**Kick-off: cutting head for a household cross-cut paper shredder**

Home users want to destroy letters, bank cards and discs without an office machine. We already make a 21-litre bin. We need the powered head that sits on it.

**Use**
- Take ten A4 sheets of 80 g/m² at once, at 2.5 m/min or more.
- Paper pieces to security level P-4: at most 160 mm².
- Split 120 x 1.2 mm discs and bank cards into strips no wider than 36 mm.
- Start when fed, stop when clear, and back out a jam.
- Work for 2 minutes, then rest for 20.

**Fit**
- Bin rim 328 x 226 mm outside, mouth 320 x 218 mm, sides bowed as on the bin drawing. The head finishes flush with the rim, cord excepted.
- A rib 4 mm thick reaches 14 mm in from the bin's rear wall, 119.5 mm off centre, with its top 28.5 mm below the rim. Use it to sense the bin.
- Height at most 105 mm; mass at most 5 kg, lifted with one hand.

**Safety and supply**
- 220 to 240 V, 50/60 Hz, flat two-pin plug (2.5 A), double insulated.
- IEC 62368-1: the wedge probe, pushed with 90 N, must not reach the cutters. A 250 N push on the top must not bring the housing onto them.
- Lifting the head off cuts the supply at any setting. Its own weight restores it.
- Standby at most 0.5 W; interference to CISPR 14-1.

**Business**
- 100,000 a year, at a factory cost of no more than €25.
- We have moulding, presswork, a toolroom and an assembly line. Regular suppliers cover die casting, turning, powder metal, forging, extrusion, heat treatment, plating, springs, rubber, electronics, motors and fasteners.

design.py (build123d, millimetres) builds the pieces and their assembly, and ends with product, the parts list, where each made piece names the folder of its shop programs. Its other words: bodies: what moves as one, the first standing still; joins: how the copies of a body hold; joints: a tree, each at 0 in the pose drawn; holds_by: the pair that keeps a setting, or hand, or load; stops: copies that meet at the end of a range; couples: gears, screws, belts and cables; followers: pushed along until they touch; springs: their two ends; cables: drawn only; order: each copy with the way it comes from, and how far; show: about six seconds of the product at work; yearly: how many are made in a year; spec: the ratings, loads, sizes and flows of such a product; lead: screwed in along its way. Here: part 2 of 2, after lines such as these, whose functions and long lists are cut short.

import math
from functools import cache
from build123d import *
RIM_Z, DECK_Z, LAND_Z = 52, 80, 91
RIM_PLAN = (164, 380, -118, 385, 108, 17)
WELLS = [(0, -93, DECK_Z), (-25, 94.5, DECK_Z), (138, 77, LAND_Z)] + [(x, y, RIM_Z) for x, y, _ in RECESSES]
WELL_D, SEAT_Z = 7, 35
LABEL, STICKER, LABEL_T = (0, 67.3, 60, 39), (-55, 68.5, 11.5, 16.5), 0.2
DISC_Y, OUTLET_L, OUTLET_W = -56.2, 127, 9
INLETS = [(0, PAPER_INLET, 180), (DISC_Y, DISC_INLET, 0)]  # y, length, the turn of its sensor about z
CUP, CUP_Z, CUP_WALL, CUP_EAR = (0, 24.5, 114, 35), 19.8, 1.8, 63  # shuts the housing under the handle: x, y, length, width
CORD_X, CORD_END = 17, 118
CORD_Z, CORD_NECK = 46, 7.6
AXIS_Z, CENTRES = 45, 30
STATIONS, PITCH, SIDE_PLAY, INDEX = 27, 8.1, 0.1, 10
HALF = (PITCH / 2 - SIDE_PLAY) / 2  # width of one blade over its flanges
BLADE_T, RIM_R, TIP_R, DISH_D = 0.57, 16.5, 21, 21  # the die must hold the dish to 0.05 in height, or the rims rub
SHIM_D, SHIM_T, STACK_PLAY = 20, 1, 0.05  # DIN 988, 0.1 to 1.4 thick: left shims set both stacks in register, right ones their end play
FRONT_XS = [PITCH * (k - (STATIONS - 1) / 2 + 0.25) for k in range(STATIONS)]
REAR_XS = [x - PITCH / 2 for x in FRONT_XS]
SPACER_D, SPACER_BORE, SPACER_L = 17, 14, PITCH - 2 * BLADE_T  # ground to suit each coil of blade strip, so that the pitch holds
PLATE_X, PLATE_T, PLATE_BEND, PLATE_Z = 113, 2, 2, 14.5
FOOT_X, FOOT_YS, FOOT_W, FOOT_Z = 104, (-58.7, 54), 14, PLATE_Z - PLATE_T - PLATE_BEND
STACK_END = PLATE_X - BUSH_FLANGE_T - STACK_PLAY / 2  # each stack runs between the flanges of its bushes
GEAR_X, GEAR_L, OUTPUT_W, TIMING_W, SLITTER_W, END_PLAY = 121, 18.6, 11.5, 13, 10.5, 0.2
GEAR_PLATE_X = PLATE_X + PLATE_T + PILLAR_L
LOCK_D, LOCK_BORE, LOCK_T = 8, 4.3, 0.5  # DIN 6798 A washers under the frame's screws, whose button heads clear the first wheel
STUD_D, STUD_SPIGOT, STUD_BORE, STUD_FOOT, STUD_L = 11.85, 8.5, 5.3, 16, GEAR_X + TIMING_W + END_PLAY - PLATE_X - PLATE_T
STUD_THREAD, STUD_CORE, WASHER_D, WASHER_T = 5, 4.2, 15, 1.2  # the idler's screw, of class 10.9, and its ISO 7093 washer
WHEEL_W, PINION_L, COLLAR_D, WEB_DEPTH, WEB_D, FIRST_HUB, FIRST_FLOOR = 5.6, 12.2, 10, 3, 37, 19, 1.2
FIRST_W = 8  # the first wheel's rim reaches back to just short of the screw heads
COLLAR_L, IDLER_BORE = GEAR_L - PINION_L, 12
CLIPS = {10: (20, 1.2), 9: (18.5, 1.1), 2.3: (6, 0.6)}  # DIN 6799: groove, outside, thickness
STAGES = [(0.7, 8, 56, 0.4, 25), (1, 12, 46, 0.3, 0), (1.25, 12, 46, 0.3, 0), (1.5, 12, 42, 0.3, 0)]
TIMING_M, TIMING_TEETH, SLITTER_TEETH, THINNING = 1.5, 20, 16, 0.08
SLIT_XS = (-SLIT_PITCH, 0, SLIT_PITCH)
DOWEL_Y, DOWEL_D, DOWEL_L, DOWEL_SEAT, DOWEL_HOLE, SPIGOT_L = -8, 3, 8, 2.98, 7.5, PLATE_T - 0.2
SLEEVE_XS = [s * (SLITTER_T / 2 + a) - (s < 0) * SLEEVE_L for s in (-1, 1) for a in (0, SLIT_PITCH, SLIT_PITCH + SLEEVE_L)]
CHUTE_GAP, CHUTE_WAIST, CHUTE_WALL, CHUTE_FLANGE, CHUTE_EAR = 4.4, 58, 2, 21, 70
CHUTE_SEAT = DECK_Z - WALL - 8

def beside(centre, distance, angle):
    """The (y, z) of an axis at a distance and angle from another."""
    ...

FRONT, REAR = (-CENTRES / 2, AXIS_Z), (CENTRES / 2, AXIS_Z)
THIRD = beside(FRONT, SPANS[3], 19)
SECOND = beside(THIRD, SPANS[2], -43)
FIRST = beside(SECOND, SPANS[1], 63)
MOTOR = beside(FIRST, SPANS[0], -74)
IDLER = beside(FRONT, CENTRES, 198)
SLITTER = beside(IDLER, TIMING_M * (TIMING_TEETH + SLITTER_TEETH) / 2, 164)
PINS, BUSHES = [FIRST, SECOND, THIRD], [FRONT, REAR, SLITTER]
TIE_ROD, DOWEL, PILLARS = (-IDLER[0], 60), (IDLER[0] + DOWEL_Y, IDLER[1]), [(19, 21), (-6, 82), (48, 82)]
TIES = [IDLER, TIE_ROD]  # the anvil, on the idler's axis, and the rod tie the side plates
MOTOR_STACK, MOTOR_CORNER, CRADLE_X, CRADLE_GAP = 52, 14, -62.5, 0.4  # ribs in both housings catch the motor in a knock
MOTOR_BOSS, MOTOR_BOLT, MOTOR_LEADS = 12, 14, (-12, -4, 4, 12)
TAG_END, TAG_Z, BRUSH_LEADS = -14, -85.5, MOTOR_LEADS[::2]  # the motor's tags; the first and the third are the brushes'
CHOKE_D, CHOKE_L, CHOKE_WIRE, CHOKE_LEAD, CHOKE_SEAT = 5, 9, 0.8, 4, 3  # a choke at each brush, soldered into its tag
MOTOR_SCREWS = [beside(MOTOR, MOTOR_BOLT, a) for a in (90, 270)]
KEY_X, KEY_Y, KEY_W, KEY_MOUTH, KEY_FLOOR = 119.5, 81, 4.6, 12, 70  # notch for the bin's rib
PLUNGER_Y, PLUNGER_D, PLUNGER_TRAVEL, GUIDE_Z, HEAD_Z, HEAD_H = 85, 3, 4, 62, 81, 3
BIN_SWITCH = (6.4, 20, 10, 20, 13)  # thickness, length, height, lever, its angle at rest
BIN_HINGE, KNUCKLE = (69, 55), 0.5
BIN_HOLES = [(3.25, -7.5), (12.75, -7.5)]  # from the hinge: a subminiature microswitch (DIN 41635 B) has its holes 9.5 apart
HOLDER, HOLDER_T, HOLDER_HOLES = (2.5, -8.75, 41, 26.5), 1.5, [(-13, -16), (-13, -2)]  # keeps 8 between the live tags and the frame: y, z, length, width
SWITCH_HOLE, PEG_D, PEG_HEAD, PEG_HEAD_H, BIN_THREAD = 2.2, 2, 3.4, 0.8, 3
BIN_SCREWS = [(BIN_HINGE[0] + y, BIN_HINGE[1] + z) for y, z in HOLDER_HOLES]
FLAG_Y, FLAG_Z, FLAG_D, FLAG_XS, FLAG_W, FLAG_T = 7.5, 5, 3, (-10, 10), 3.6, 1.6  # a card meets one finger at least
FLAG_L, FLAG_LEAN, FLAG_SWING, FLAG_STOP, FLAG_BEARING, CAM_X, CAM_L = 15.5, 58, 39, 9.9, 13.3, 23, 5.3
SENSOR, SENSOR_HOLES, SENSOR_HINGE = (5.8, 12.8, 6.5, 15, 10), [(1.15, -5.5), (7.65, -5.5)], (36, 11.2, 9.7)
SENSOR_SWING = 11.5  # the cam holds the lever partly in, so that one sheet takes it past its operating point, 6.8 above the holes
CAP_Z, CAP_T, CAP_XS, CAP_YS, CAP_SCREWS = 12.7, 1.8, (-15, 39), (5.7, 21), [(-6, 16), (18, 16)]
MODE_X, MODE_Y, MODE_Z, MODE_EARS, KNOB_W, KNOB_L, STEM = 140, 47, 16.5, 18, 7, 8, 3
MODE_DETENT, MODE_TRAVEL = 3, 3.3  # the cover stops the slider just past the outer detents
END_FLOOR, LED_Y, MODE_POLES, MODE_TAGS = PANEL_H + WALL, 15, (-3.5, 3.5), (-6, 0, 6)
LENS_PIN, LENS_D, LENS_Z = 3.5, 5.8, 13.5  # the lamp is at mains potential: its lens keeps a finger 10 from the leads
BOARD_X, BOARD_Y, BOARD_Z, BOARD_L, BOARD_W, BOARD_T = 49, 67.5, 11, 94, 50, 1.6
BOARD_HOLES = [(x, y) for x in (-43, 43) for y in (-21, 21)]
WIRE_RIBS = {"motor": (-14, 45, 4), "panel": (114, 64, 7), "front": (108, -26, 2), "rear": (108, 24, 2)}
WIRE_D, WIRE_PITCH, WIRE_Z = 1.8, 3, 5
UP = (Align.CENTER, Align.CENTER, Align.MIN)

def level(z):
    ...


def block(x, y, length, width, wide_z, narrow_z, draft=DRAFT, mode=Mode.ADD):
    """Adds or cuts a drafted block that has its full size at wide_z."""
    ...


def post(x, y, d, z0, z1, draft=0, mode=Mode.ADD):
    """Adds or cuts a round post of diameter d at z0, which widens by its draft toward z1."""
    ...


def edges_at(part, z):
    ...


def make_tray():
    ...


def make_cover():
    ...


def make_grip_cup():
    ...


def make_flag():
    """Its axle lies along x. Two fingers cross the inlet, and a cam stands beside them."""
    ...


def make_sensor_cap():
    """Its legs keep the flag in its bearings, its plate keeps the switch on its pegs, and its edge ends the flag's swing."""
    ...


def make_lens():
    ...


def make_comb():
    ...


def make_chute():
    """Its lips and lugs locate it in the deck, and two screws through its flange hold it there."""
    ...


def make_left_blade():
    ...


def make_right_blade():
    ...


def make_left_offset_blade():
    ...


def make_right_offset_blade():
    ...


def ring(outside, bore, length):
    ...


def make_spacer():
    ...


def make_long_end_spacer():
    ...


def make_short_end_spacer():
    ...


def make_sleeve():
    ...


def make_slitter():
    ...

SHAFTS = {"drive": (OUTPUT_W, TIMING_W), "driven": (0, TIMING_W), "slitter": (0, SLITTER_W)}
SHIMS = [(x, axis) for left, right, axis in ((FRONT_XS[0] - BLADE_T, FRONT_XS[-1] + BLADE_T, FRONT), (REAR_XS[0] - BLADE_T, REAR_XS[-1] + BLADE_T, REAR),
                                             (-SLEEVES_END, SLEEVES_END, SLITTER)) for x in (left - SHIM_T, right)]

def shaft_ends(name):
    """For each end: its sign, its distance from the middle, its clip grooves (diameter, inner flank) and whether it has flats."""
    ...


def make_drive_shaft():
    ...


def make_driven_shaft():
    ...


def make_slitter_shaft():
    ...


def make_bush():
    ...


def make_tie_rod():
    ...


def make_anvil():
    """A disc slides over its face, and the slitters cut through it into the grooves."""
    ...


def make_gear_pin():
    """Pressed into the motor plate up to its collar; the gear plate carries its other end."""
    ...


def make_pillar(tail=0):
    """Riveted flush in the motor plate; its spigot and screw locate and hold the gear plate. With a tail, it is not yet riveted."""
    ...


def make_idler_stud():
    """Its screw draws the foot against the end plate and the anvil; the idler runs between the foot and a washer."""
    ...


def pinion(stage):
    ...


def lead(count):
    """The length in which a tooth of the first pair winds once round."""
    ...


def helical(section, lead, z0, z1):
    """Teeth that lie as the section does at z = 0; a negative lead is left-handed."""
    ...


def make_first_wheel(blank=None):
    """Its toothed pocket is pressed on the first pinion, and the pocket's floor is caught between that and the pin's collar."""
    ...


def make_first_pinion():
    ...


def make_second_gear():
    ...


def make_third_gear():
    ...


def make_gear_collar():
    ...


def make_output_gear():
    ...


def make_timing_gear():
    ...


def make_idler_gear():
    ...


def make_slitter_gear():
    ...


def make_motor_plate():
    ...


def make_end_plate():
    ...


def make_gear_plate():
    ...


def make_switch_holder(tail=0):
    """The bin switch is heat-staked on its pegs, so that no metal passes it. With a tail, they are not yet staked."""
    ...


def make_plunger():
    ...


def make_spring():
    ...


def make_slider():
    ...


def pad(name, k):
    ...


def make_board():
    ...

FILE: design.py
def make_label():
    with BuildPart() as label:
        Box(*LABEL[2:], LABEL_T, align=UP)
    return label.part


def make_sticker():
    with BuildPart() as sticker:
        with BuildSketch():
            Ellipse(STICKER[2] / 2, STICKER[3] / 2)
        extrude(amount=LABEL_T)
    return sticker.part

def make_motor():
    """Universal motor; the mounting face is z = 0."""
    with BuildPart() as motor:
        post(0, 0, MOTOR_BOSS - 0.1, 0, PLATE_T)
        block(0, 0, 20, 40, 0, -96, 0)
        post(0, 0, 44, -18, -80)
        with BuildSketch(level(-28)):
            RectangleRounded(MOTOR_STACK, MOTOR_STACK, MOTOR_CORNER)
        extrude(amount=-40)
        for y in MOTOR_LEADS:
            block(TAG_END + 2, y, 4, 2, TAG_Z + 1.5, TAG_Z - 1.5, 0)
        with Locations([Location((TAG_END, y, TAG_Z), (0, -90, 0)) for y in BRUSH_LEADS]):
            Hole(CHOKE_WIRE / 2 + 0.05, CHOKE_SEAT)
        Hole(4.05)
        for y in (-MOTOR_BOLT, MOTOR_BOLT):
            post(0, y, 4, 0, -10, mode=Mode.SUBTRACT)
    return motor.part


def make_rotor():
    datum, back = GEAR_X - PLATE_X, WHEEL_W - FIRST_W - 0.6
    cut = Pos(Z=datum) * helical(pinion(0), lead(STAGES[0][1]), back, WHEEL_W)
    with BuildPart() as rotor:
        post(0, 0, 8, -104, datum + back)
        add(cut)
        post(0, 0, 38, -97, -98)
        with Locations((0, 0, -101)), PolarLocations(12, 8):
            Box(14, 1, 6)
    return rotor.part


def make_choke():
    """A sleeved coil on a ferrite rod; the origin is the tip of the lead that goes into the motor's tag."""
    with BuildPart() as choke:
        post(0, 0, CHOKE_D, CHOKE_LEAD, CHOKE_LEAD + CHOKE_L)
        fillet(choke.edges().filter_by(GeomType.CIRCLE), 1)
        post(0, 0, CHOKE_WIRE, 0, CHOKE_L + 2 * CHOKE_LEAD)
    return choke.part


def micro_switch(sizes, holes):
    """The lever's hinge is the origin, and the lever lies along +y."""
    thick, length, high = sizes[:3]
    with BuildPart() as switch:
        block(0, length / 2 - 2, thick, length, -KNUCKLE, -KNUCKLE - high, 0)
        for y in switch_tags(sizes):
            block(0, y, 1.5, 0.5, -high, -high - 4, 0)
        for y, z in holes:
            with Locations(Location((0, y, z), (0, 90, 0))):
                Hole(SWITCH_HOLE / 2)
    return switch.part


def switch_tags(sizes):
    return sizes[1] - 4, sizes[1] / 2 - 2 + 1


def switch_lever(sizes):
    with BuildPart() as lever:
        Cylinder(KNUCKLE, sizes[0] - 2.2, rotation=(0, 90, 0))
        with Locations(Rot(X=sizes[4])):
            Box(sizes[0] - 2.2, sizes[3], 0.3, align=(Align.CENTER, Align.MIN, Align.CENTER))
    return lever.part


def make_mode_switch():
    with BuildPart() as switch:
        block(0, 0, 12, 2 * MODE_EARS + 7, 0, 0.8, 0)
        block(0, 0, 12, 23, 0, 9, 0)
        block(0, 0, STEM + 0.2, STEM + 2 * MODE_TRAVEL + 0.4, 0, 1, 0, Mode.SUBTRACT)
        block(0, 0, 8.2, 21, 1, 4.1, 0, Mode.SUBTRACT)
        for x in MODE_POLES:
            for y in MODE_TAGS:
                block(x, y, 2, 0.5, 9, 12, 0)
        with GridLocations(0, 2 * MODE_EARS, 1, 2):
            Hole(1.6)
    return switch.part


def make_mode_stem():
    with BuildPart() as stem:
        block(0, 0, STEM, STEM, 1, -7, 0)
        block(0, 0, 8, 12, 1, 4, 0)
    return stem.part


def make_lamp():
    with BuildPart() as lamp:
        post(0, 0, 3, 0, 5.2)
        fillet(edges_at(lamp.part, 5.2), 1.4)
        post(0, 0, 3.8, 0, 1)
        for x in (-1.25, 1.25):
            block(x, 0, 0.5, 0.5, 0, -4, 0)
    return lamp.part


def make_strain_relief():
    """Moulded on the cord; its neck lies in the cover's wall. The origin is on the rim's outer face."""
    with BuildPart() as relief:
        with BuildSketch(Plane.XZ.offset(RIM_PLAN[4] - CORD_END)):
            RectangleRounded(11, 11, 2)
        extrude(amount=CORD_END - RIM_PLAN[4])
        Box(CORD_NECK, 14, CORD_NECK)
        with Locations((0, -5.3, -1.5)):
            Box(12, 4, CORD_NECK + 3)
    return relief.part


def make_plug():
    """Flat plug to EN 50075 (type C): pins of 4 x 19, 19 apart."""
    with BuildPart() as plug:
        with BuildSketch(Plane.YZ):
            Polygon((-17.6, 0), (-10.8, -6.8), (10.8, -6.8), (17.6, 0), (10.8, 6.8), (-10.8, 6.8), align=None)
        extrude(amount=18)
        with BuildSketch(Plane.YZ.offset(18)):
            RectangleRounded(24, 12, 3)
        extrude(amount=20, taper=7)
        with BuildSketch(Plane.YZ):
            with GridLocations(19, 0, 2, 1):
                Circle(2)
        extrude(amount=-19)
    return plug.part


def make_dowel():
    with BuildPart() as dowel:
        post(0, 0, DOWEL_D, 0, DOWEL_L)
        chamfer(dowel.edges().filter_by(GeomType.CIRCLE), 0.3)
    return dowel.part


def screw(d, length, head, height, key=0):
    """Its head has a cross recess, or a socket for a hexagon key."""
    with BuildPart() as part:
        post(0, 0, head, 0, height)
        fillet(edges_at(part.part, height), height / 2)
        post(0, 0, d, 0, -length)
        chamfer(edges_at(part.part, -length), d / 6)
        with BuildSketch(level(height)):
            if key:
                RegularPolygon(key / 2, 6, major_radius=False)
            else:
                with PolarLocations(0, 2, 0, 180):
                    Rectangle(head / 2, d / 5)
        extrude(amount=-height / 2, mode=Mode.SUBTRACT)
    return part.part


def clip(groove):
    outside, thick = CLIPS[groove]
    with BuildPart() as part:
        with BuildSketch():
            Circle(outside / 2)
            Circle(groove / 2, mode=Mode.SUBTRACT)
            Rectangle(outside, 0.84 * groove, align=(Align.MAX, Align.CENTER), mode=Mode.SUBTRACT)
        extrude(amount=thick)
    return part.part


# ---- Places
def on_axis(x, centre, turn=0, way=1):
    """A piece's z lies along way * x on that axis; its x is turned from +y toward +z."""
    return Plane((x, *centre), (0, *beside((0, 0), 1, turn)), (way, 0, 0)).location


def meshing(turn, centre, count, other, other_count):
    """The turn at which a gear on the other axis meshes with this one."""
    line = math.degrees(math.atan2(other[1] - centre[1], other[0] - centre[0]))
    return line + 180 + (180 - (turn - line) * count) / other_count


FRONT_TURN, REAR_TURN = 180 / TIMING_TEETH, 0
IDLER_TURN = meshing(FRONT_TURN, FRONT, TIMING_TEETH, IDLER, TIMING_TEETH)
SLITTER_TURN = meshing(IDLER_TURN, IDLER, TIMING_TEETH, SLITTER, SLITTER_TEETH)
THIRD_TURN = meshing(FRONT_TURN, FRONT, STAGES[3][2], THIRD, STAGES[3][1])
SECOND_TURN = meshing(THIRD_TURN, THIRD, STAGES[2][2], SECOND, STAGES[2][1])
FIRST_TURN = meshing(SECOND_TURN, SECOND, STAGES[1][2], FIRST, STAGES[1][1])
MOTOR_TURN = meshing(FIRST_TURN, FIRST, STAGES[0][2], MOTOR, STAGES[0][1])
# stations of both stacks: x, axis, turn of the teeth, and the sense in which it cuts
PAIRS = [(x, FRONT, FRONT_TURN - INDEX * k, 1) for k, x in enumerate(FRONT_XS)] + [(x, REAR, REAR_TURN + INDEX * (k + 7), -1) for k, x in enumerate(REAR_XS)]
PLAIN_PAIRS, OFFSET_PAIRS = PAIRS[::2], PAIRS[1::2]
SHAFT_PLACES = {"drive": (FRONT, FRONT_TURN), "driven": (REAR, REAR_TURN), "slitter": (SLITTER, SLITTER_TURN)}
BIN_PLACE = Pos(PLATE_X + PLATE_T + HOLDER_T + BIN_SWITCH[0] / 2, *BIN_HINGE)
INLET_PLACES = [Pos(Y=y) * Rot(Z=turn) for y, _, turn in INLETS]
FLAG_PLACES = [place * Pos(0, FLAG_Y, FLAG_Z) for place in INLET_PLACES]

SENSOR_PLACES = [place * Plane(SENSOR_HINGE, (0, 0, 1), (0, -1, 0)).location for place in INLET_PLACES]
FRAME_SEATS = [*[on_axis(-PLATE_X - PLATE_T, axis, way=-1) for axis in TIES + MOTOR_SCREWS],
               *[on_axis(-GEAR_PLATE_X - PLATE_T, axis, way=-1) for axis in PILLARS], on_axis(PLATE_X + PLATE_T, TIE_ROD)]
MODE_PLACE = Pos(MODE_X, MODE_Y, MODE_Z)
LAMP_PLACE = Pos(MODE_X, LED_Y, LENS_Z + 1) * Rot(X=180)
MOTOR_PLACE = on_axis(-PLATE_X, MOTOR, way=-1)
CHOKE_PLACES = {y: MOTOR_PLACE * Location((TAG_END + CHOKE_SEAT, y, TAG_Z), (0, -90, 0)) for y in BRUSH_LEADS}
PLUG_PLACE = Pos(-160, 190, 6.8)


def clip_places(groove):
    return [on_axis(sign * start, *SHAFT_PLACES[name], sign) for name in SHAFTS for sign, _, grooves, _ in shaft_ends(name) for d, start in grooves if d == groove]


if __name__ == "__main__":
    left_blade, right_blade, spacer, sleeve, slitter = make_left_blade(), make_right_blade(), make_spacer(), make_sleeve(), make_slitter()
    left_offset, right_offset, shim = make_left_offset_blade(), make_right_offset_blade(), ring(SHIM_D, SPACER_BORE, SHIM_T)
    comb, bush, dowel, gear_pin, collar, timing_gear = make_comb(), make_bush(), make_dowel(), make_gear_pin(), make_gear_collar(), make_timing_gear()
    sensor, sensor_lever, pillar, stack_clip, gear_clip = micro_switch(SENSOR, SENSOR_HOLES), switch_lever(SENSOR), make_pillar(), clip(10), clip(9)
    long_end, short_end, flag, sensor_cap = make_long_end_spacer(), make_short_end_spacer(), make_flag(), make_sensor_cap()
    frame_screw, switch_screw, lock_washer, choke = screw(4, 10, 7.6, 2.2, 2.5), screw(3, 6, 5.6, 2.4), ring(LOCK_D, LOCK_BORE, LOCK_T), make_choke()
    housing_screw, foot_screw, small_screw = screw(3.5, 13, 6.6, 2.9), screw(3.5, 9.5, 6.6, 2.9), screw(2.9, 9.5, 5.5, 2.4)
    outer = PLATE_X + PLATE_T
    assembly = Compound(children=[
        Pos() * make_tray(),  # Tray-1
        Pos() * make_cover(),  # Cover-1
        Pos() * make_grip_cup(),  # Grip cup-1
        *[Pos(Z=AXIS_Z) * Rot(Z=turn) * comb for turn in (0, 180)],  # Comb
        Pos(Y=DISC_Y) * make_chute(),  # Disc chute-1
        *[on_axis(x - way * HALF, axis, turn, way) * left_blade for x, axis, turn, way in PLAIN_PAIRS],  # Left blade
        *[on_axis(x + way * HALF, axis, turn, -way) * right_blade for x, axis, turn, way in PLAIN_PAIRS],  # Right blade
        *[on_axis(x - way * HALF, axis, turn, way) * left_offset for x, axis, turn, way in OFFSET_PAIRS],  # Left offset blade
        *[on_axis(x + way * HALF, axis, turn, -way) * right_offset for x, axis, turn, way in OFFSET_PAIRS],  # Right offset blade
        *[on_axis(x, axis) * shim for x, axis in SHIMS],  # Shim
        *[on_axis(x + BLADE_T, axis) * spacer for xs, axis in ((FRONT_XS, FRONT), (REAR_XS, REAR)) for x in xs[:-1]],  # Spacer
        *[on_axis(way * STACK_END, axis, way=-way) * long_end for way, axis in ((-1, FRONT), (1, REAR))],  # Long end spacer
        *[on_axis(way * STACK_END, axis, way=-way) * short_end for way, axis in ((1, FRONT), (-1, REAR))],  # Short end spacer
        on_axis(0, *SHAFT_PLACES["drive"]) * make_drive_shaft(),  # Drive shaft-1
        on_axis(0, *SHAFT_PLACES["driven"]) * make_driven_shaft(),  # Driven shaft-1
        on_axis(0, *SHAFT_PLACES["slitter"]) * make_slitter_shaft(),  # Slitter shaft-1
        *[on_axis(x, SLITTER, SLITTER_TURN) * slitter for x in SLIT_XS],  # Slitter
        *[on_axis(x, SLITTER) * sleeve for x in sorted(SLEEVE_XS)],  # Sleeve
        *[place * stack_clip for place in clip_places(10)],  # Stack clip
        *[place * gear_clip for place in clip_places(9)],  # Gear clip
        on_axis(-outer, (0, 0)) * make_motor_plate(),  # Motor plate-1
        on_axis(PLATE_X, (0, 0)) * make_end_plate(),  # End plate-1
        on_axis(-GEAR_PLATE_X - PLATE_T, (0, 0)) * make_gear_plate(),  # Gear plate-1
        *[on_axis(way * PLATE_X, axis, way=way) * bush for way in (-1, 1) for axis in BUSHES],  # Bush
        on_axis(0, TIE_ROD) * make_tie_rod(),  # Tie rod-1
        on_axis(0, IDLER) * make_anvil(),  # Anvil-1
        *[on_axis(way * (PLATE_X + SPIGOT_L), DOWEL, way=-way) * dowel for way in (-1, 1)],  # Dowel
        *[on_axis(-outer, axis, way=-1) * pillar for axis in PILLARS],  # Pillar
        *[on_axis(-outer, axis, way=-1) * gear_pin for axis in PINS],  # Gear pin
        MOTOR_PLACE * make_motor(),  # Motor-1
        on_axis(-PLATE_X, MOTOR, MOTOR_TURN, -1) * make_rotor(),  # Rotor-1
        *[place * choke for place in CHOKE_PLACES.values()],  # Brush choke
        on_axis(-GEAR_X, FIRST, FIRST_TURN, -1) * make_first_wheel(),  # First wheel-1
        on_axis(-GEAR_X, FIRST, FIRST_TURN, -1) * make_first_pinion(),  # First pinion-1
        *[on_axis(-GEAR_X - start, axis, way=-1) * collar for axis, start in ((FIRST, PINION_L), (SECOND, 0))],  # Gear collar
        on_axis(-GEAR_X - COLLAR_L, SECOND, SECOND_TURN, -1) * make_second_gear(),  # Second gear-1
        on_axis(-GEAR_X, THIRD, THIRD_TURN, -1) * make_third_gear(),  # Third gear-1
        on_axis(-GEAR_X, FRONT, FRONT_TURN, -1) * make_output_gear(),  # Output gear-1
        *[on_axis(GEAR_X, *SHAFT_PLACES[name]) * timing_gear for name in ("drive", "driven")],  # Timing gear
        on_axis(GEAR_X, IDLER, IDLER_TURN) * make_idler_gear(),  # Idler gear-1
        on_axis(outer, IDLER) * make_idler_stud(),  # Idler stud-1
        on_axis(GEAR_X, SLITTER, SLITTER_TURN) * make_slitter_gear(),  # Slitter gear-1
        *[place * lock_washer for place in FRAME_SEATS],  # Lock washer
        *[place * Pos(Z=LOCK_T) * frame_screw for place in FRAME_SEATS],  # Frame screw
        on_axis(outer + STUD_L, IDLER) * ring(WASHER_D, STUD_BORE, WASHER_T),  # Idler washer-1
        on_axis(outer + STUD_L + WASHER_T, IDLER) * screw(STUD_THREAD, 30, 9.5, 2.75, 3),  # Idler screw-1
        *[Pos(x, y, FOOT_Z + PLATE_T) * foot_screw for x in (-FOOT_X, FOOT_X) for y in FOOT_YS],  # Foot screw
        *[Pos(x, y, SEAT_Z) * housing_screw for x, y, _ in WELLS],  # Housing screw
        Pos(KEY_X, PLUNGER_Y) * make_plunger(),  # Plunger-1
        Pos(KEY_X, PLUNGER_Y, KEY_FLOOR) * make_spring(),  # Plunger spring-1
        Pos(KEY_X, PLUNGER_Y, GUIDE_Z - CLIPS[2.3][1]) * Rot(Z=90) * clip(2.3),  # Plunger clip-1
        on_axis(outer, BIN_HINGE) * make_switch_holder(),  # Switch holder-1
        BIN_PLACE * micro_switch(BIN_SWITCH, BIN_HOLES),  # Bin switch-1
        BIN_PLACE * switch_lever(BIN_SWITCH),  # Bin switch lever-1
        *[on_axis(outer + HOLDER_T, axis) * switch_screw for axis in BIN_SCREWS],  # Switch screw
        *[place * sensor for place in SENSOR_PLACES],  # Inlet switch
        *[place * sensor_lever for place in SENSOR_PLACES],  # Inlet switch lever
        *[place * flag for place in FLAG_PLACES],  # Flag
        *[place * sensor_cap for place in INLET_PLACES],  # Sensor cap
        MODE_PLACE * make_mode_switch(),  # Mode switch-1
        MODE_PLACE * make_mode_stem(),  # Mode switch stem-1
        Pos(MODE_X, MODE_Y) * make_slider(),  # Slider-1
        Pos(MODE_X, LED_Y) * make_lens(),  # Lens-1
        LAMP_PLACE * make_lamp(),  # Lamp-1
        Pos(BOARD_X, BOARD_Y, BOARD_Z) * make_board(),  # Board-1
        *[Pos(BOARD_X + x, BOARD_Y + y, BOARD_Z + BOARD_T) * small_screw for x, y in BOARD_HOLES],  # Small screw
        *[MODE_PLACE * Pos(0, y, 0.8) * small_screw for y in (-MODE_EARS, MODE_EARS)],  # Small screw
        *[Pos(x, CUP[1], BOARD_Z + CUP_WALL) * small_screw for x in (-CUP_EAR, CUP_EAR)],  # Small screw
        *[place * Pos(x, y, CAP_Z + CAP_T) * small_screw for place in INLET_PLACES for x, y in CAP_SCREWS],  # Small screw
        *[Pos(x, DISC_Y, CHUTE_SEAT - CHUTE_WALL) * Rot(X=180) * small_screw for x in (-CHUTE_EAR, CHUTE_EAR)],  # Small screw
        Pos(CORD_X, RIM_PLAN[4], CORD_Z) * make_strain_relief(),  # Strain relief-1
        PLUG_PLACE * make_plug(),  # Plug-1
        Pos(*LABEL[:2], DECK_Z - 2 * LABEL_T) * make_label(),  # Label-1
        Pos(*STICKER[:2], DECK_Z) * make_sticker(),  # Sticker-1
    ])


# ---- The product
def copies(name, last, first=1):
    return [f"{name}-{k}" for k in range(first, last + 1)]


def made(name, material, finish, **more):
    return {name: {"folder": name.lower().replace(" ", "_"), "material": material, "finish": finish, **more}}


def spindle(name, centre):
    return {"name": name, "type": "hinge", "on": "frame", "moves": name, "at": [0, *centre], "axis": [1, 0, 0]}


def lever(name, place, swing, **more):
    return {"name": name, "type": "hinge", "on": "frame", "moves": name, "at": list(place.position),
            "axis": [round(v) for v in place.x_axis.direction], "range": [-swing, 0], **more}


def put(names, way, travel):
    return {"put": [names] if isinstance(names, str) else names, "from": list(way), "travel": travel}


RIGHT, LEFT, BEHIND, BEFORE, ABOVE, BELOW = (1, 0, 0), (-1, 0, 0), (0, 1, 0), (0, -1, 0), (0, 0, 1), (0, 0, -1)


def clip_on(name, shaft_name):
    return put(name, (0, *beside((0, 0), 1, SHAFT_PLACES[shaft_name][1])), 20)


def locked(last, first, way):
    """Frame screws, each on its lock washer."""
    return [put(copies(name, last, first), way, 15) for name in ("Lock washer", "Frame screw")]


def stack(name, loose, first=(), last=()):
    """A shaft takes its pieces one by one. The cutter shafts stand in a fixture until the combs are round them and the plates go on."""
    return {"group": name + " stack", "steps": [{"put": [f"{name.capitalize()} shaft-1"]}, *first, *[put(piece, RIGHT, round(GEAR_X + 25 - x)) for piece, x in loose], *last]}


def stations(xs, row, hands):
    pieces = [[(f"{hand} {'offset ' * (k % 2)}blade-{k // 2 + 1}", x) for hand in hands] + [(f"Spacer-{k + 1 - row}", x)] for k, x in enumerate(xs, row * STATIONS)]
    return sum(pieces, [])[:-1]


SHIM_COPIES = [(f"Shim-{k}", x) for k, (x, _) in enumerate(SHIMS, 1)]
FRONT_STACK = [("Long end spacer-1", -STACK_END), SHIM_COPIES[0], *stations(FRONT_XS, 0, ("Left", "Right")), SHIM_COPIES[1], ("Short end spacer-1", STACK_END)]
REAR_STACK = [("Short end spacer-2", -STACK_END), SHIM_COPIES[2], *stations(REAR_XS, 1, ("Right", "Left")), SHIM_COPIES[3], ("Long end spacer-2", STACK_END)]
SLITTER_STACK = sorted([*zip(copies("Sleeve", 6), sorted(SLEEVE_XS)), *zip(copies("Slitter", 3), SLIT_XS), *SHIM_COPIES[4:]], key=lambda item: item[1])


def cable(points, colour, d=WIRE_D):
    points = [Vector(p) for p in points]
    ways = [(points[min(k + 1, len(points) - 1)] - p).normalized() + (p - points[max(k - 1, 0)]).normalized() if 0 < k < len(points) - 1
            else points[1] - p if k == 0 else p - points[-2] for k, p in enumerate(points)]
    return {"d": d, "finish": f"{colour} plastic", "through": [["frame", list(p), list(w.normalized())] for p, w in zip(points, ways)]}


def wire(route, name, k, rise, colour):
    """From a terminal along its route, over the board's parts and down into its header."""
    x, y = BOARD_X + pad(name, k)[0], BOARD_Y + pad(name, k)[1]
    return cable([*route, (x, y, rise), (x, y, BOARD_Z + BOARD_T + 4), (x, y, BOARD_Z + BOARD_T)], colour)


def tag(place, sizes, k):
    return [(place * Pos(0, switch_tags(sizes)[k], -sizes[2] - out)).position for out in (4, 7)]


def mode_tag(pole, k):
    return [(MODE_X + MODE_POLES[pole], MODE_Y + MODE_TAGS[k], MODE_Z + out) for out in (12, 15 + 2 * pole)]


def pinched(rib, k, way):
    """Through a slot of a wire rib, toward way * x."""
    x, y, _ = WIRE_RIBS[rib]
    return [(x + way * step, y + WIRE_PITCH * k, WIRE_Z) for step in (-3, 3)]


def motor_lead(k):
    """From a field tag, or from the free lead of a brush's choke, down to the motor's wire rib; the upper two pass beside the lower choke."""
    y, slot, lane = MOTOR_LEADS[k], WIRE_RIBS["motor"][1] + WIRE_PITCH * k, -21.5 if k < 2 else -27.5
    start = (CHOKE_PLACES[y] * Pos(Z=CHOKE_L + 2 * CHOKE_LEAD - 0.5) if y in CHOKE_PLACES else MOTOR_PLACE * Pos(TAG_END, y, TAG_Z)).position
    return [start, (lane, min(slot, start.Y + 1), start.Z - 5), (lane, slot, 12), *pinched("motor", k, 1), (-2, slot, 12), (0, slot + 3, 34)]


def under_plate(k):
    y = WIRE_RIBS["panel"][1] + WIRE_PITCH * k
    return [(122, y, 11), *pinched("panel", k, -1), (101, y, 12), (99, y, 27)]


CORD = [(CORD_X, CORD_END, CORD_Z), (CORD_X, 124, CORD_Z), (16.5, 133, CORD_Z), (13.5, 142, CORD_Z), (6.5, 148.5, CORD_Z), (-5, 152, CORD_Z),
        (-35, 161, CORD_Z), (-80, 182, 20), (-110, 190, 6.8), (PLUG_PLACE * Pos(38, 0)).position]
WIRES = [wire([(CORD_X + x, RIM_PLAN[4] - 7.3, CORD_Z), (CORD_X + x, 96, CORD_Z)], "mains", k, 34, colour) for k, (x, colour) in enumerate(((-1.5, "blue"), (1.5, "brown")))]
WIRES += [wire(motor_lead(k), "motor", 3 - k, 33, "red") for k in range(len(MOTOR_LEADS))]
# Live runs from the fuse through the bin switch and the mode switch's outer pole, which is open at OFF, and back to the board.
WIRES += [wire([*tag(BIN_PLACE, BIN_SWITCH, 0), (122, 84, 20), *under_plate(6), (92, 84, 38)], "switches", 0, 38, "brown"),
          cable([*tag(BIN_PLACE, BIN_SWITCH, 1), (128, 66, 38), (140, 52, 39), *mode_tag(1, 1)[::-1]], "brown"),
          cable([*mode_tag(1, 0), (MODE_X + 8, MODE_Y, 33), *mode_tag(1, 2)[::-1]], "brown"),
          wire([*mode_tag(1, 2), (136, 64, 30), (127, 77, 20), *under_plate(5), (92, 81, 36)], "switches", 1, 36, "brown")]
WIRES += [wire([*mode_tag(0, k), (129, 52 + 5 * k, 26), *under_plate(k)], "panel", k, 28, "yellow") for k in range(3)]

WIRES += [wire([(MODE_X + x, LED_Y, LENS_Z + 2.5), (MODE_X + x, LED_Y, LENS_Z + 8), (130 + x, 26, 15), (129 + x, 68 + 3 * k, 13), *under_plate(3 + k)], "panel", 3 + k, 28, "green")
          for k, x in enumerate((-1.25, 1.25))]
# The two inlet switches are in parallel.
WIRES += [cable([*tag(SENSOR_PLACES[0], SENSOR, k), (0, -28, 8 + 3 * k), *tag(SENSOR_PLACES[1], SENSOR, k)[::-1]], "white") for k in (0, 1)]
WIRES += [wire([*tag(SENSOR_PLACES[1], SENSOR, 1 - k), (45, -26 + 3 * k, 8), *pinched("front", k, 1), (118.5 - 2.5 * k, -14, 5), (118.5 - 2.5 * k, 14, 5), *pinched("rear", 1 - k, -1),
                (84 - 3 * k, 36, 10), (82 - 2 * k, 41, 17)], "inlets", 1 - k, 24, "white") for k in (0, 1)]

HOUSING, STEEL = "#4a4b51 plastic", "steel"
RPM, RUN_S = 10500, 3
MOTOR_UNIT = f"double-insulated universal motor 230 V 330 W {RPM} rpm with helical pinion, fan and thermal cut-out"
BIN_UNIT, SENSOR_UNIT, MODE_UNIT = "lever microswitch 250 V 5 A", "lever microswitch 250 V 3 A", "slide switch 250 V 3 A, two poles, three places with detents, centre off"

product = {
    "name": "Cross-cut paper shredder head",
    "yearly": 100000,
    "pieces": {
        **made("Tray", "ABS V0", HOUSING), **made("Cover", "ABS V0", HOUSING), **made("Disc chute", "ABS", HOUSING), **made("Grip cup", "ABS V0", HOUSING),
        **made("Flag", "acetal (POM)", "black plastic"), **made("Sensor cap", "ABS V0", HOUSING), **made("Switch holder", "ABS V0", HOUSING, set=True), **made("Lens", "PC", "clear"),
        **made("Comb", "ABS", "#e4e6df plastic"), **made("Slider", "ABS", "light grey plastic"), **made("Plunger", "acetal (POM)", "light grey plastic"),
        **made("Left offset blade", "steel C45", STEEL), **made("Right offset blade", "steel C45", STEEL),
        **made("Left blade", "steel C45", STEEL), **made("Right blade", "steel C45", STEEL), **made("Spacer", "sintered steel", "blackened steel"),
        **made("Long end spacer", "sintered steel", "blackened steel"), **made("Short end spacer", "sintered steel", "blackened steel"),
        **made("Slitter", "steel C45", STEEL), **made("Sleeve", "PA6", "black plastic"), **made("Anvil", "free-cutting steel 11SMnPb30", "blackened steel"),
        **made("Drive shaft", "alloy steel 42CrMo4", STEEL), **made("Driven shaft", "alloy steel 42CrMo4", STEEL), **made("Slitter shaft", "alloy steel 42CrMo4", STEEL),
        **made("Motor plate", "galvanised steel DX51D", "zinc steel"), **made("End plate", "galvanised steel DX51D", "zinc steel"),
        **made("Gear plate", "galvanised steel DX51D", "zinc steel"), **made("Tie rod", "free-cutting steel 11SMnPb30", "zinc steel"),
        **made("Bush", "sintered bronze", "bronze"), **made("Idler stud", "sintered steel", STEEL), **made("Gear pin", "case-hardening steel 16MnCr5", STEEL),
        **made("First wheel", "acetal (POM)", "white plastic"), **made("First pinion", "sintered steel", STEEL), **made("Gear collar", "sintered bronze", "bronze"),
        **made("Second gear", "sintered steel", STEEL), **made("Third gear", "sintered steel", STEEL),
        **made("Output gear", "sintered steel", STEEL), **made("Timing gear", "sintered steel", STEEL), **made("Idler gear", "sintered steel", STEEL),
        **made("Slitter gear", "sintered steel", STEEL), **made("Plunger spring", "spring steel", STEEL), **made("Board", "FR4", "green"),
        **made("Label", "PET", "white plastic"), **made("Sticker", "PET", "white plastic"), **made("Pillar", "cold-heading steel C10C", "zinc steel", set=True),
        "Motor": {"bought": MOTOR_UNIT, "material": "steel", "finish": STEEL, "grams": 720,
                  "threads": [{"male": False, "d": 4, "pitch": 0.7, "from": [0, y, 0], "to": [0, y, -10]} for y in (-MOTOR_BOLT, MOTOR_BOLT)]},
        "Rotor": {"bought": MOTOR_UNIT, "material": "steel", "finish": STEEL, "grams": 55},
        # The chokes and the board's X2 capacitor C1 keep the brushes' noise off the mains (CISPR 14-1).
        "Brush choke": {"bought": "sleeved rod-core suppression choke 4.7 uH 2 A", "material": "copper", "finish": "black plastic", "grams": 0.9},
        "Bin switch": {"bought": BIN_UNIT, "finish": "black plastic", "grams": 2}, "Bin switch lever": {"bought": BIN_UNIT, "finish": STEEL, "grams": 0.2},
        "Inlet switch": {"bought": SENSOR_UNIT, "finish": "black plastic", "grams": 1}, "Inlet switch lever": {"bought": SENSOR_UNIT, "finish": STEEL, "grams": 0.2},
        "Mode switch": {"bought": MODE_UNIT, "finish": "black plastic", "grams": 6}, "Mode switch stem": {"bought": MODE_UNIT, "finish": "black plastic", "grams": 0.3},
        "Lamp": {"bought": "LED 3", "finish": "green plastic"},
        "Strain relief": {"bought": "strain relief moulded on the mains cord H05VVH2-F 2 x 0.75, 1.15 m", "material": "PVC", "finish": "black plastic", "grams": 3},
        "Plug": {"bought": "mains plug type C 250 V 2.5 A", "material": "PVC", "finish": "black plastic", "grams": 20},
        "Shim": {"bought": f"shim ring DIN 988 {SPACER_BORE} x {SHIM_D} x {SHIM_T}", "material": "steel", "finish": STEEL, "grams": 0.6},
        # The anvil keeps the side plates from twisting against each other, and its dowels pass that torque.
        "Dowel": {"bought": f"hardened dowel pin ISO 8734 {DOWEL_D} m6 x {DOWEL_L}", "material": "steel", "finish": STEEL, "grams": 0.4},
        "Stack clip": {"bought": "DIN6799 10"}, "Gear clip": {"bought": "DIN6799 9"}, "Plunger clip": {"bought": "DIN6799 2.3"},
        "Lock washer": {"bought": f"serrated lock washer DIN 6798 A {LOCK_BORE}", "material": "spring steel", "finish": "zinc steel", "grams": 0.1},
        "Frame screw": {"bought": "ISO7380 M4x10", "finish": "zinc steel"},
        "Idler screw": {"bought": f"ISO7380 M{STUD_THREAD}x30", "finish": "zinc steel"},
        "Idler washer": {"bought": f"large washer ISO 7093 {STUD_BORE} x {WASHER_D} x {WASHER_T}", "material": "steel", "finish": "zinc steel", "grams": 1.5},
        "Switch screw": {"bought": "ISO7045 M3x6"}, "Foot screw": {"bought": "TAPPING 3.5x9.5"}, "Small screw": {"bought": "TAPPING 2.9x9.5"},
        "Housing screw": {"bought": "TAPPING 3.5x13", "finish": "blackened steel"}},
    "bodies": {
        "frame": ["Cover-1"], "motor": ["Rotor-1"], "first gear": ["First wheel-1", "First pinion-1"], "second gear": ["Second gear-1"], "third gear": ["Third gear-1"],
        "front cutter": ["Drive shaft-1", "Output gear-1", "Timing gear-1", *copies("Gear clip", 2), *dict(FRONT_STACK)],
        "rear cutter": ["Driven shaft-1", "Timing gear-2", "Gear clip-3", *dict(REAR_STACK)],
        "idler": ["Idler gear-1"], "slitter": ["Slitter shaft-1", "Slitter gear-1", *copies("Stack clip", 2), "Gear clip-4", *dict(SLITTER_STACK)],
        "mode": ["Slider-1", "Mode switch stem-1"], "interlock": ["Plunger-1", "Plunger clip-1"], "bin lever": ["Bin switch lever-1"],
        "paper lever": ["Inlet switch lever-1"], "disc lever": ["Inlet switch lever-2"], "paper flag": ["Flag-1"], "disc flag": ["Flag-2"]},
    "joins": [*[[bush, f"{'Motor' if k < 3 else 'End'} plate-1", "press"] for k, bush in enumerate(copies("Bush", 6))],
              *[[pillar, "Motor plate-1", "stake"] for pillar in copies("Pillar", 3)], *[[pin, "Motor plate-1", "press"] for pin in copies("Gear pin", 3)],
              ["First pinion-1", "First wheel-1", "press"], ["Switch holder-1", "Bin switch-1", "stake"],
              *[[dowel, "Anvil-1", "press"] for dowel in copies("Dowel", 2)], *[[choke, "Motor-1", "solder"] for choke in copies("Brush choke", 2)],
              ["Lens-1", "Cover-1", "glue"], ["Lamp-1", "Lens-1", "glue"], ["Label-1", "Tray-1", "glue"], ["Sticker-1", "Tray-1", "glue"]],
    "joints": [spindle("motor", MOTOR), spindle("first gear", FIRST), spindle("second gear", SECOND), spindle("third gear", THIRD),
               spindle("front cutter", FRONT), spindle("rear cutter", REAR), spindle("idler", IDLER), spindle("slitter", SLITTER),
               {"name": "mode", "type": "slide", "on": "frame", "moves": "mode", "at": list(MODE_PLACE.position), "axis": [0, 1, 0],
                "range": [-MODE_TRAVEL, MODE_TRAVEL], "holds_by": ["Mode switch stem-1", "Mode switch-1"]},
               {"name": "interlock", "type": "slide", "on": "frame", "moves": "interlock", "at": [KEY_X, PLUNGER_Y, KEY_FLOOR], "axis": [0, 0, -1], "range": [0, PLUNGER_TRAVEL]},
               lever("bin lever", BIN_PLACE, BIN_SWITCH[4]), lever("paper lever", SENSOR_PLACES[0], SENSOR_SWING), lever("disc lever", SENSOR_PLACES[1], SENSOR_SWING),
               lever("paper flag", FLAG_PLACES[0], FLAG_SWING, holds_by="load"), lever("disc flag", FLAG_PLACES[1], FLAG_SWING, holds_by="load")],
    "stops": [{"joint": "interlock", "at": 0, "between": ["Plunger clip-1", "Tray-1"]}, {"joint": "interlock", "at": PLUNGER_TRAVEL, "between": ["Plunger-1", "Tray-1"]},
              *[{"joint": "mode", "at": end, "between": ["Slider-1", "Cover-1"]} for end in (-MODE_TRAVEL, MODE_TRAVEL)],
              *[{"joint": joint, "at": at, "between": [f"Flag-{k}", stop]} for k, joint in enumerate(("paper flag", "disc flag"), 1)
                for at, stop in ((0, "Cover-1"), (-FLAG_SWING, f"Sensor cap-{k}"))]],
    "couples": [*[{"follows": follows, "drive": drive, "ratio": -a / b, "between": pair} for (_, a, b, *_), drive, follows, pair in zip(
                    STAGES, ("motor", "first gear", "second gear", "third gear"), ("first gear", "second gear", "third gear", "front cutter"),
                    (["First wheel-1", "Rotor-1"], ["Second gear-1", "First pinion-1"], ["Third gear-1", "Second gear-1"], ["Output gear-1", "Third gear-1"]))],
                {"follows": "rear cutter", "drive": "front cutter", "ratio": -1, "between": ["Timing gear-2", "Timing gear-1"]},
                {"follows": "idler", "drive": "front cutter", "ratio": -1, "between": ["Idler gear-1", "Timing gear-1"]},
                {"follows": "slitter", "drive": "idler", "ratio": -TIMING_TEETH / SLITTER_TEETH, "between": ["Slitter gear-1", "Idler gear-1"]}],
    "followers": [{"joint": "bin lever", "between": ["Bin switch lever-1", "Plunger-1"], "toward": 1},
                  *[{"joint": joint, "between": [f"Inlet switch lever-{k}", f"Flag-{k}"], "toward": 1} for k, joint in enumerate(("paper lever", "disc lever"), 1)]],
    "springs": [{"copy": "Plunger spring-1", "from": ["frame", [KEY_X, PLUNGER_Y, KEY_FLOOR]], "to": ["interlock", [KEY_X, PLUNGER_Y, HEAD_Z]]}],
    "cables": [cable(CORD, "black", 4.5), *WIRES],
    "order": [
        stack("drive", FRONT_STACK), stack("driven", REAR_STACK), stack("slitter", SLITTER_STACK, [clip_on("Stack clip-1", "slitter")], [clip_on("Stack clip-2", "slitter")]),
        {"group": "cutters", "steps": [{"put": ["@drive stack"]}, put("@driven stack", BEHIND, 20), put("Comb-1", BEHIND, 45), put("Comb-2", BEFORE, 45)]},
        {"group": "disc cutter", "steps": [{"put": ["Anvil-1"]}, put("Dowel-1", LEFT, 10), put("Dowel-2", RIGHT, 10), put("@slitter stack", BEFORE, 10)]},
        {"group": "bin switch", "steps": [{"put": ["Bin switch-1", "Bin switch lever-1"]}, put("Switch holder-1", LEFT, 12)]},
        {"group": "end plate", "steps": [{"put": ["End plate-1"]}, put(copies("Bush", 6, 4), LEFT, 10), put("@bin switch", RIGHT, 10), put(copies("Switch screw", 2), RIGHT, 15)]},
        {"group": "first gear", "steps": [{"put": ["First pinion-1"]}, put("First wheel-1", RIGHT, 10)]},
        {"group": "mechanism", "steps": [
            {"put": ["Motor plate-1"]}, put(copies("Pillar", 3), LEFT, 10), put(copies("Gear pin", 3), LEFT, 10), put(copies("Bush", 3), RIGHT, 10), put(["Motor-1", "Rotor-1"], RIGHT, 20),
            put("Tie rod-1", RIGHT, 10), *locked(4, 2, LEFT), put(copies("Brush choke", 2), BEFORE, 10), put("@cutters", RIGHT, 260), put("@disc cutter", RIGHT, 30), *locked(1, 1, LEFT),
            put("@end plate", RIGHT, 40), *locked(8, 8, RIGHT), put("Timing gear-1", RIGHT, 20), put("Timing gear-2", RIGHT, 20),
            put("Slitter gear-1", RIGHT, 20), clip_on("Gear clip-2", "drive"), clip_on("Gear clip-3", "driven"), put("Idler stud-1", RIGHT, 25),
            put("Idler gear-1", RIGHT, 25), put("Idler washer-1", RIGHT, 15), put("Idler screw-1", RIGHT, 35), clip_on("Gear clip-4", "slitter"),
            put("Output gear-1", LEFT, 30), clip_on("Gear clip-1", "drive"), {**put("@first gear", LEFT, 30), "lead": -lead(STAGES[0][2]), "at": [0, *FIRST]}, put(copies("Gear collar", 2), LEFT, 30),
            put("Second gear-1", LEFT, 30), put("Third gear-1", LEFT, 30), put("Gear plate-1", LEFT, 10), *locked(7, 5, LEFT)]},
        {"group": "tray", "steps": [{"put": ["Tray-1"]}, put("Plunger spring-1", ABOVE, 25), put("Plunger-1", ABOVE, 35),
                                    put("Plunger clip-1", BEHIND, 6), put("Disc chute-1", BELOW, 50), put(copies("Small screw", 14, 13), BELOW, 50)]},
        {"put": ["Cover-1"]}, put("Slider-1", ABOVE, 55), put(["Mode switch-1", "Mode switch stem-1"], ABOVE, 50), put("Lens-1", ABOVE, 55), put("Lamp-1", ABOVE, 55),
        put(copies("Flag", 2), ABOVE, 55), *[put([f"Inlet switch-{k}", f"Inlet switch lever-{k}"], ABOVE, 55) for k in (1, 2)], put(copies("Sensor cap", 2), ABOVE, 50),
        put("Grip cup-1", ABOVE, 55), put("Board-1", ABOVE, 50), put(copies("Small screw", 12), ABOVE, 50),
        put("Strain relief-1", ABOVE, 20), put("Plug-1", ABOVE, 20), put("@mechanism", ABOVE, 50), put(copies("Foot screw", 4), ABOVE, 90),
        put("@tray", ABOVE, 70), put(copies("Housing screw", 6), ABOVE, 75), put(["Label-1", "Sticker-1"], ABOVE, 15)],
    "show": [{"move": {"interlock": PLUNGER_TRAVEL}, "seconds": 0.8}, {"move": {"mode": MODE_DETENT}, "seconds": 0.7},
             {"light": True, "seconds": 0.5}, {"move": {"paper flag": -30}, "seconds": 0.5}, {"move": {"motor": RPM * 6 * RUN_S}, "seconds": RUN_S, "steady": True},
             {"move": {"paper flag": 0}, "seconds": 0.5}],
    "spec": {"volts": 230, "watts": 330, "loads": [{"joint": "front cutter", "newton_metres": 30}],
             "work": [{"drive": "motor", "by": "motor", "out": "front cutter", "newtons": 30000, "rated": 150}]},  # 330 W in gives 0.15 N m at the shaft
}
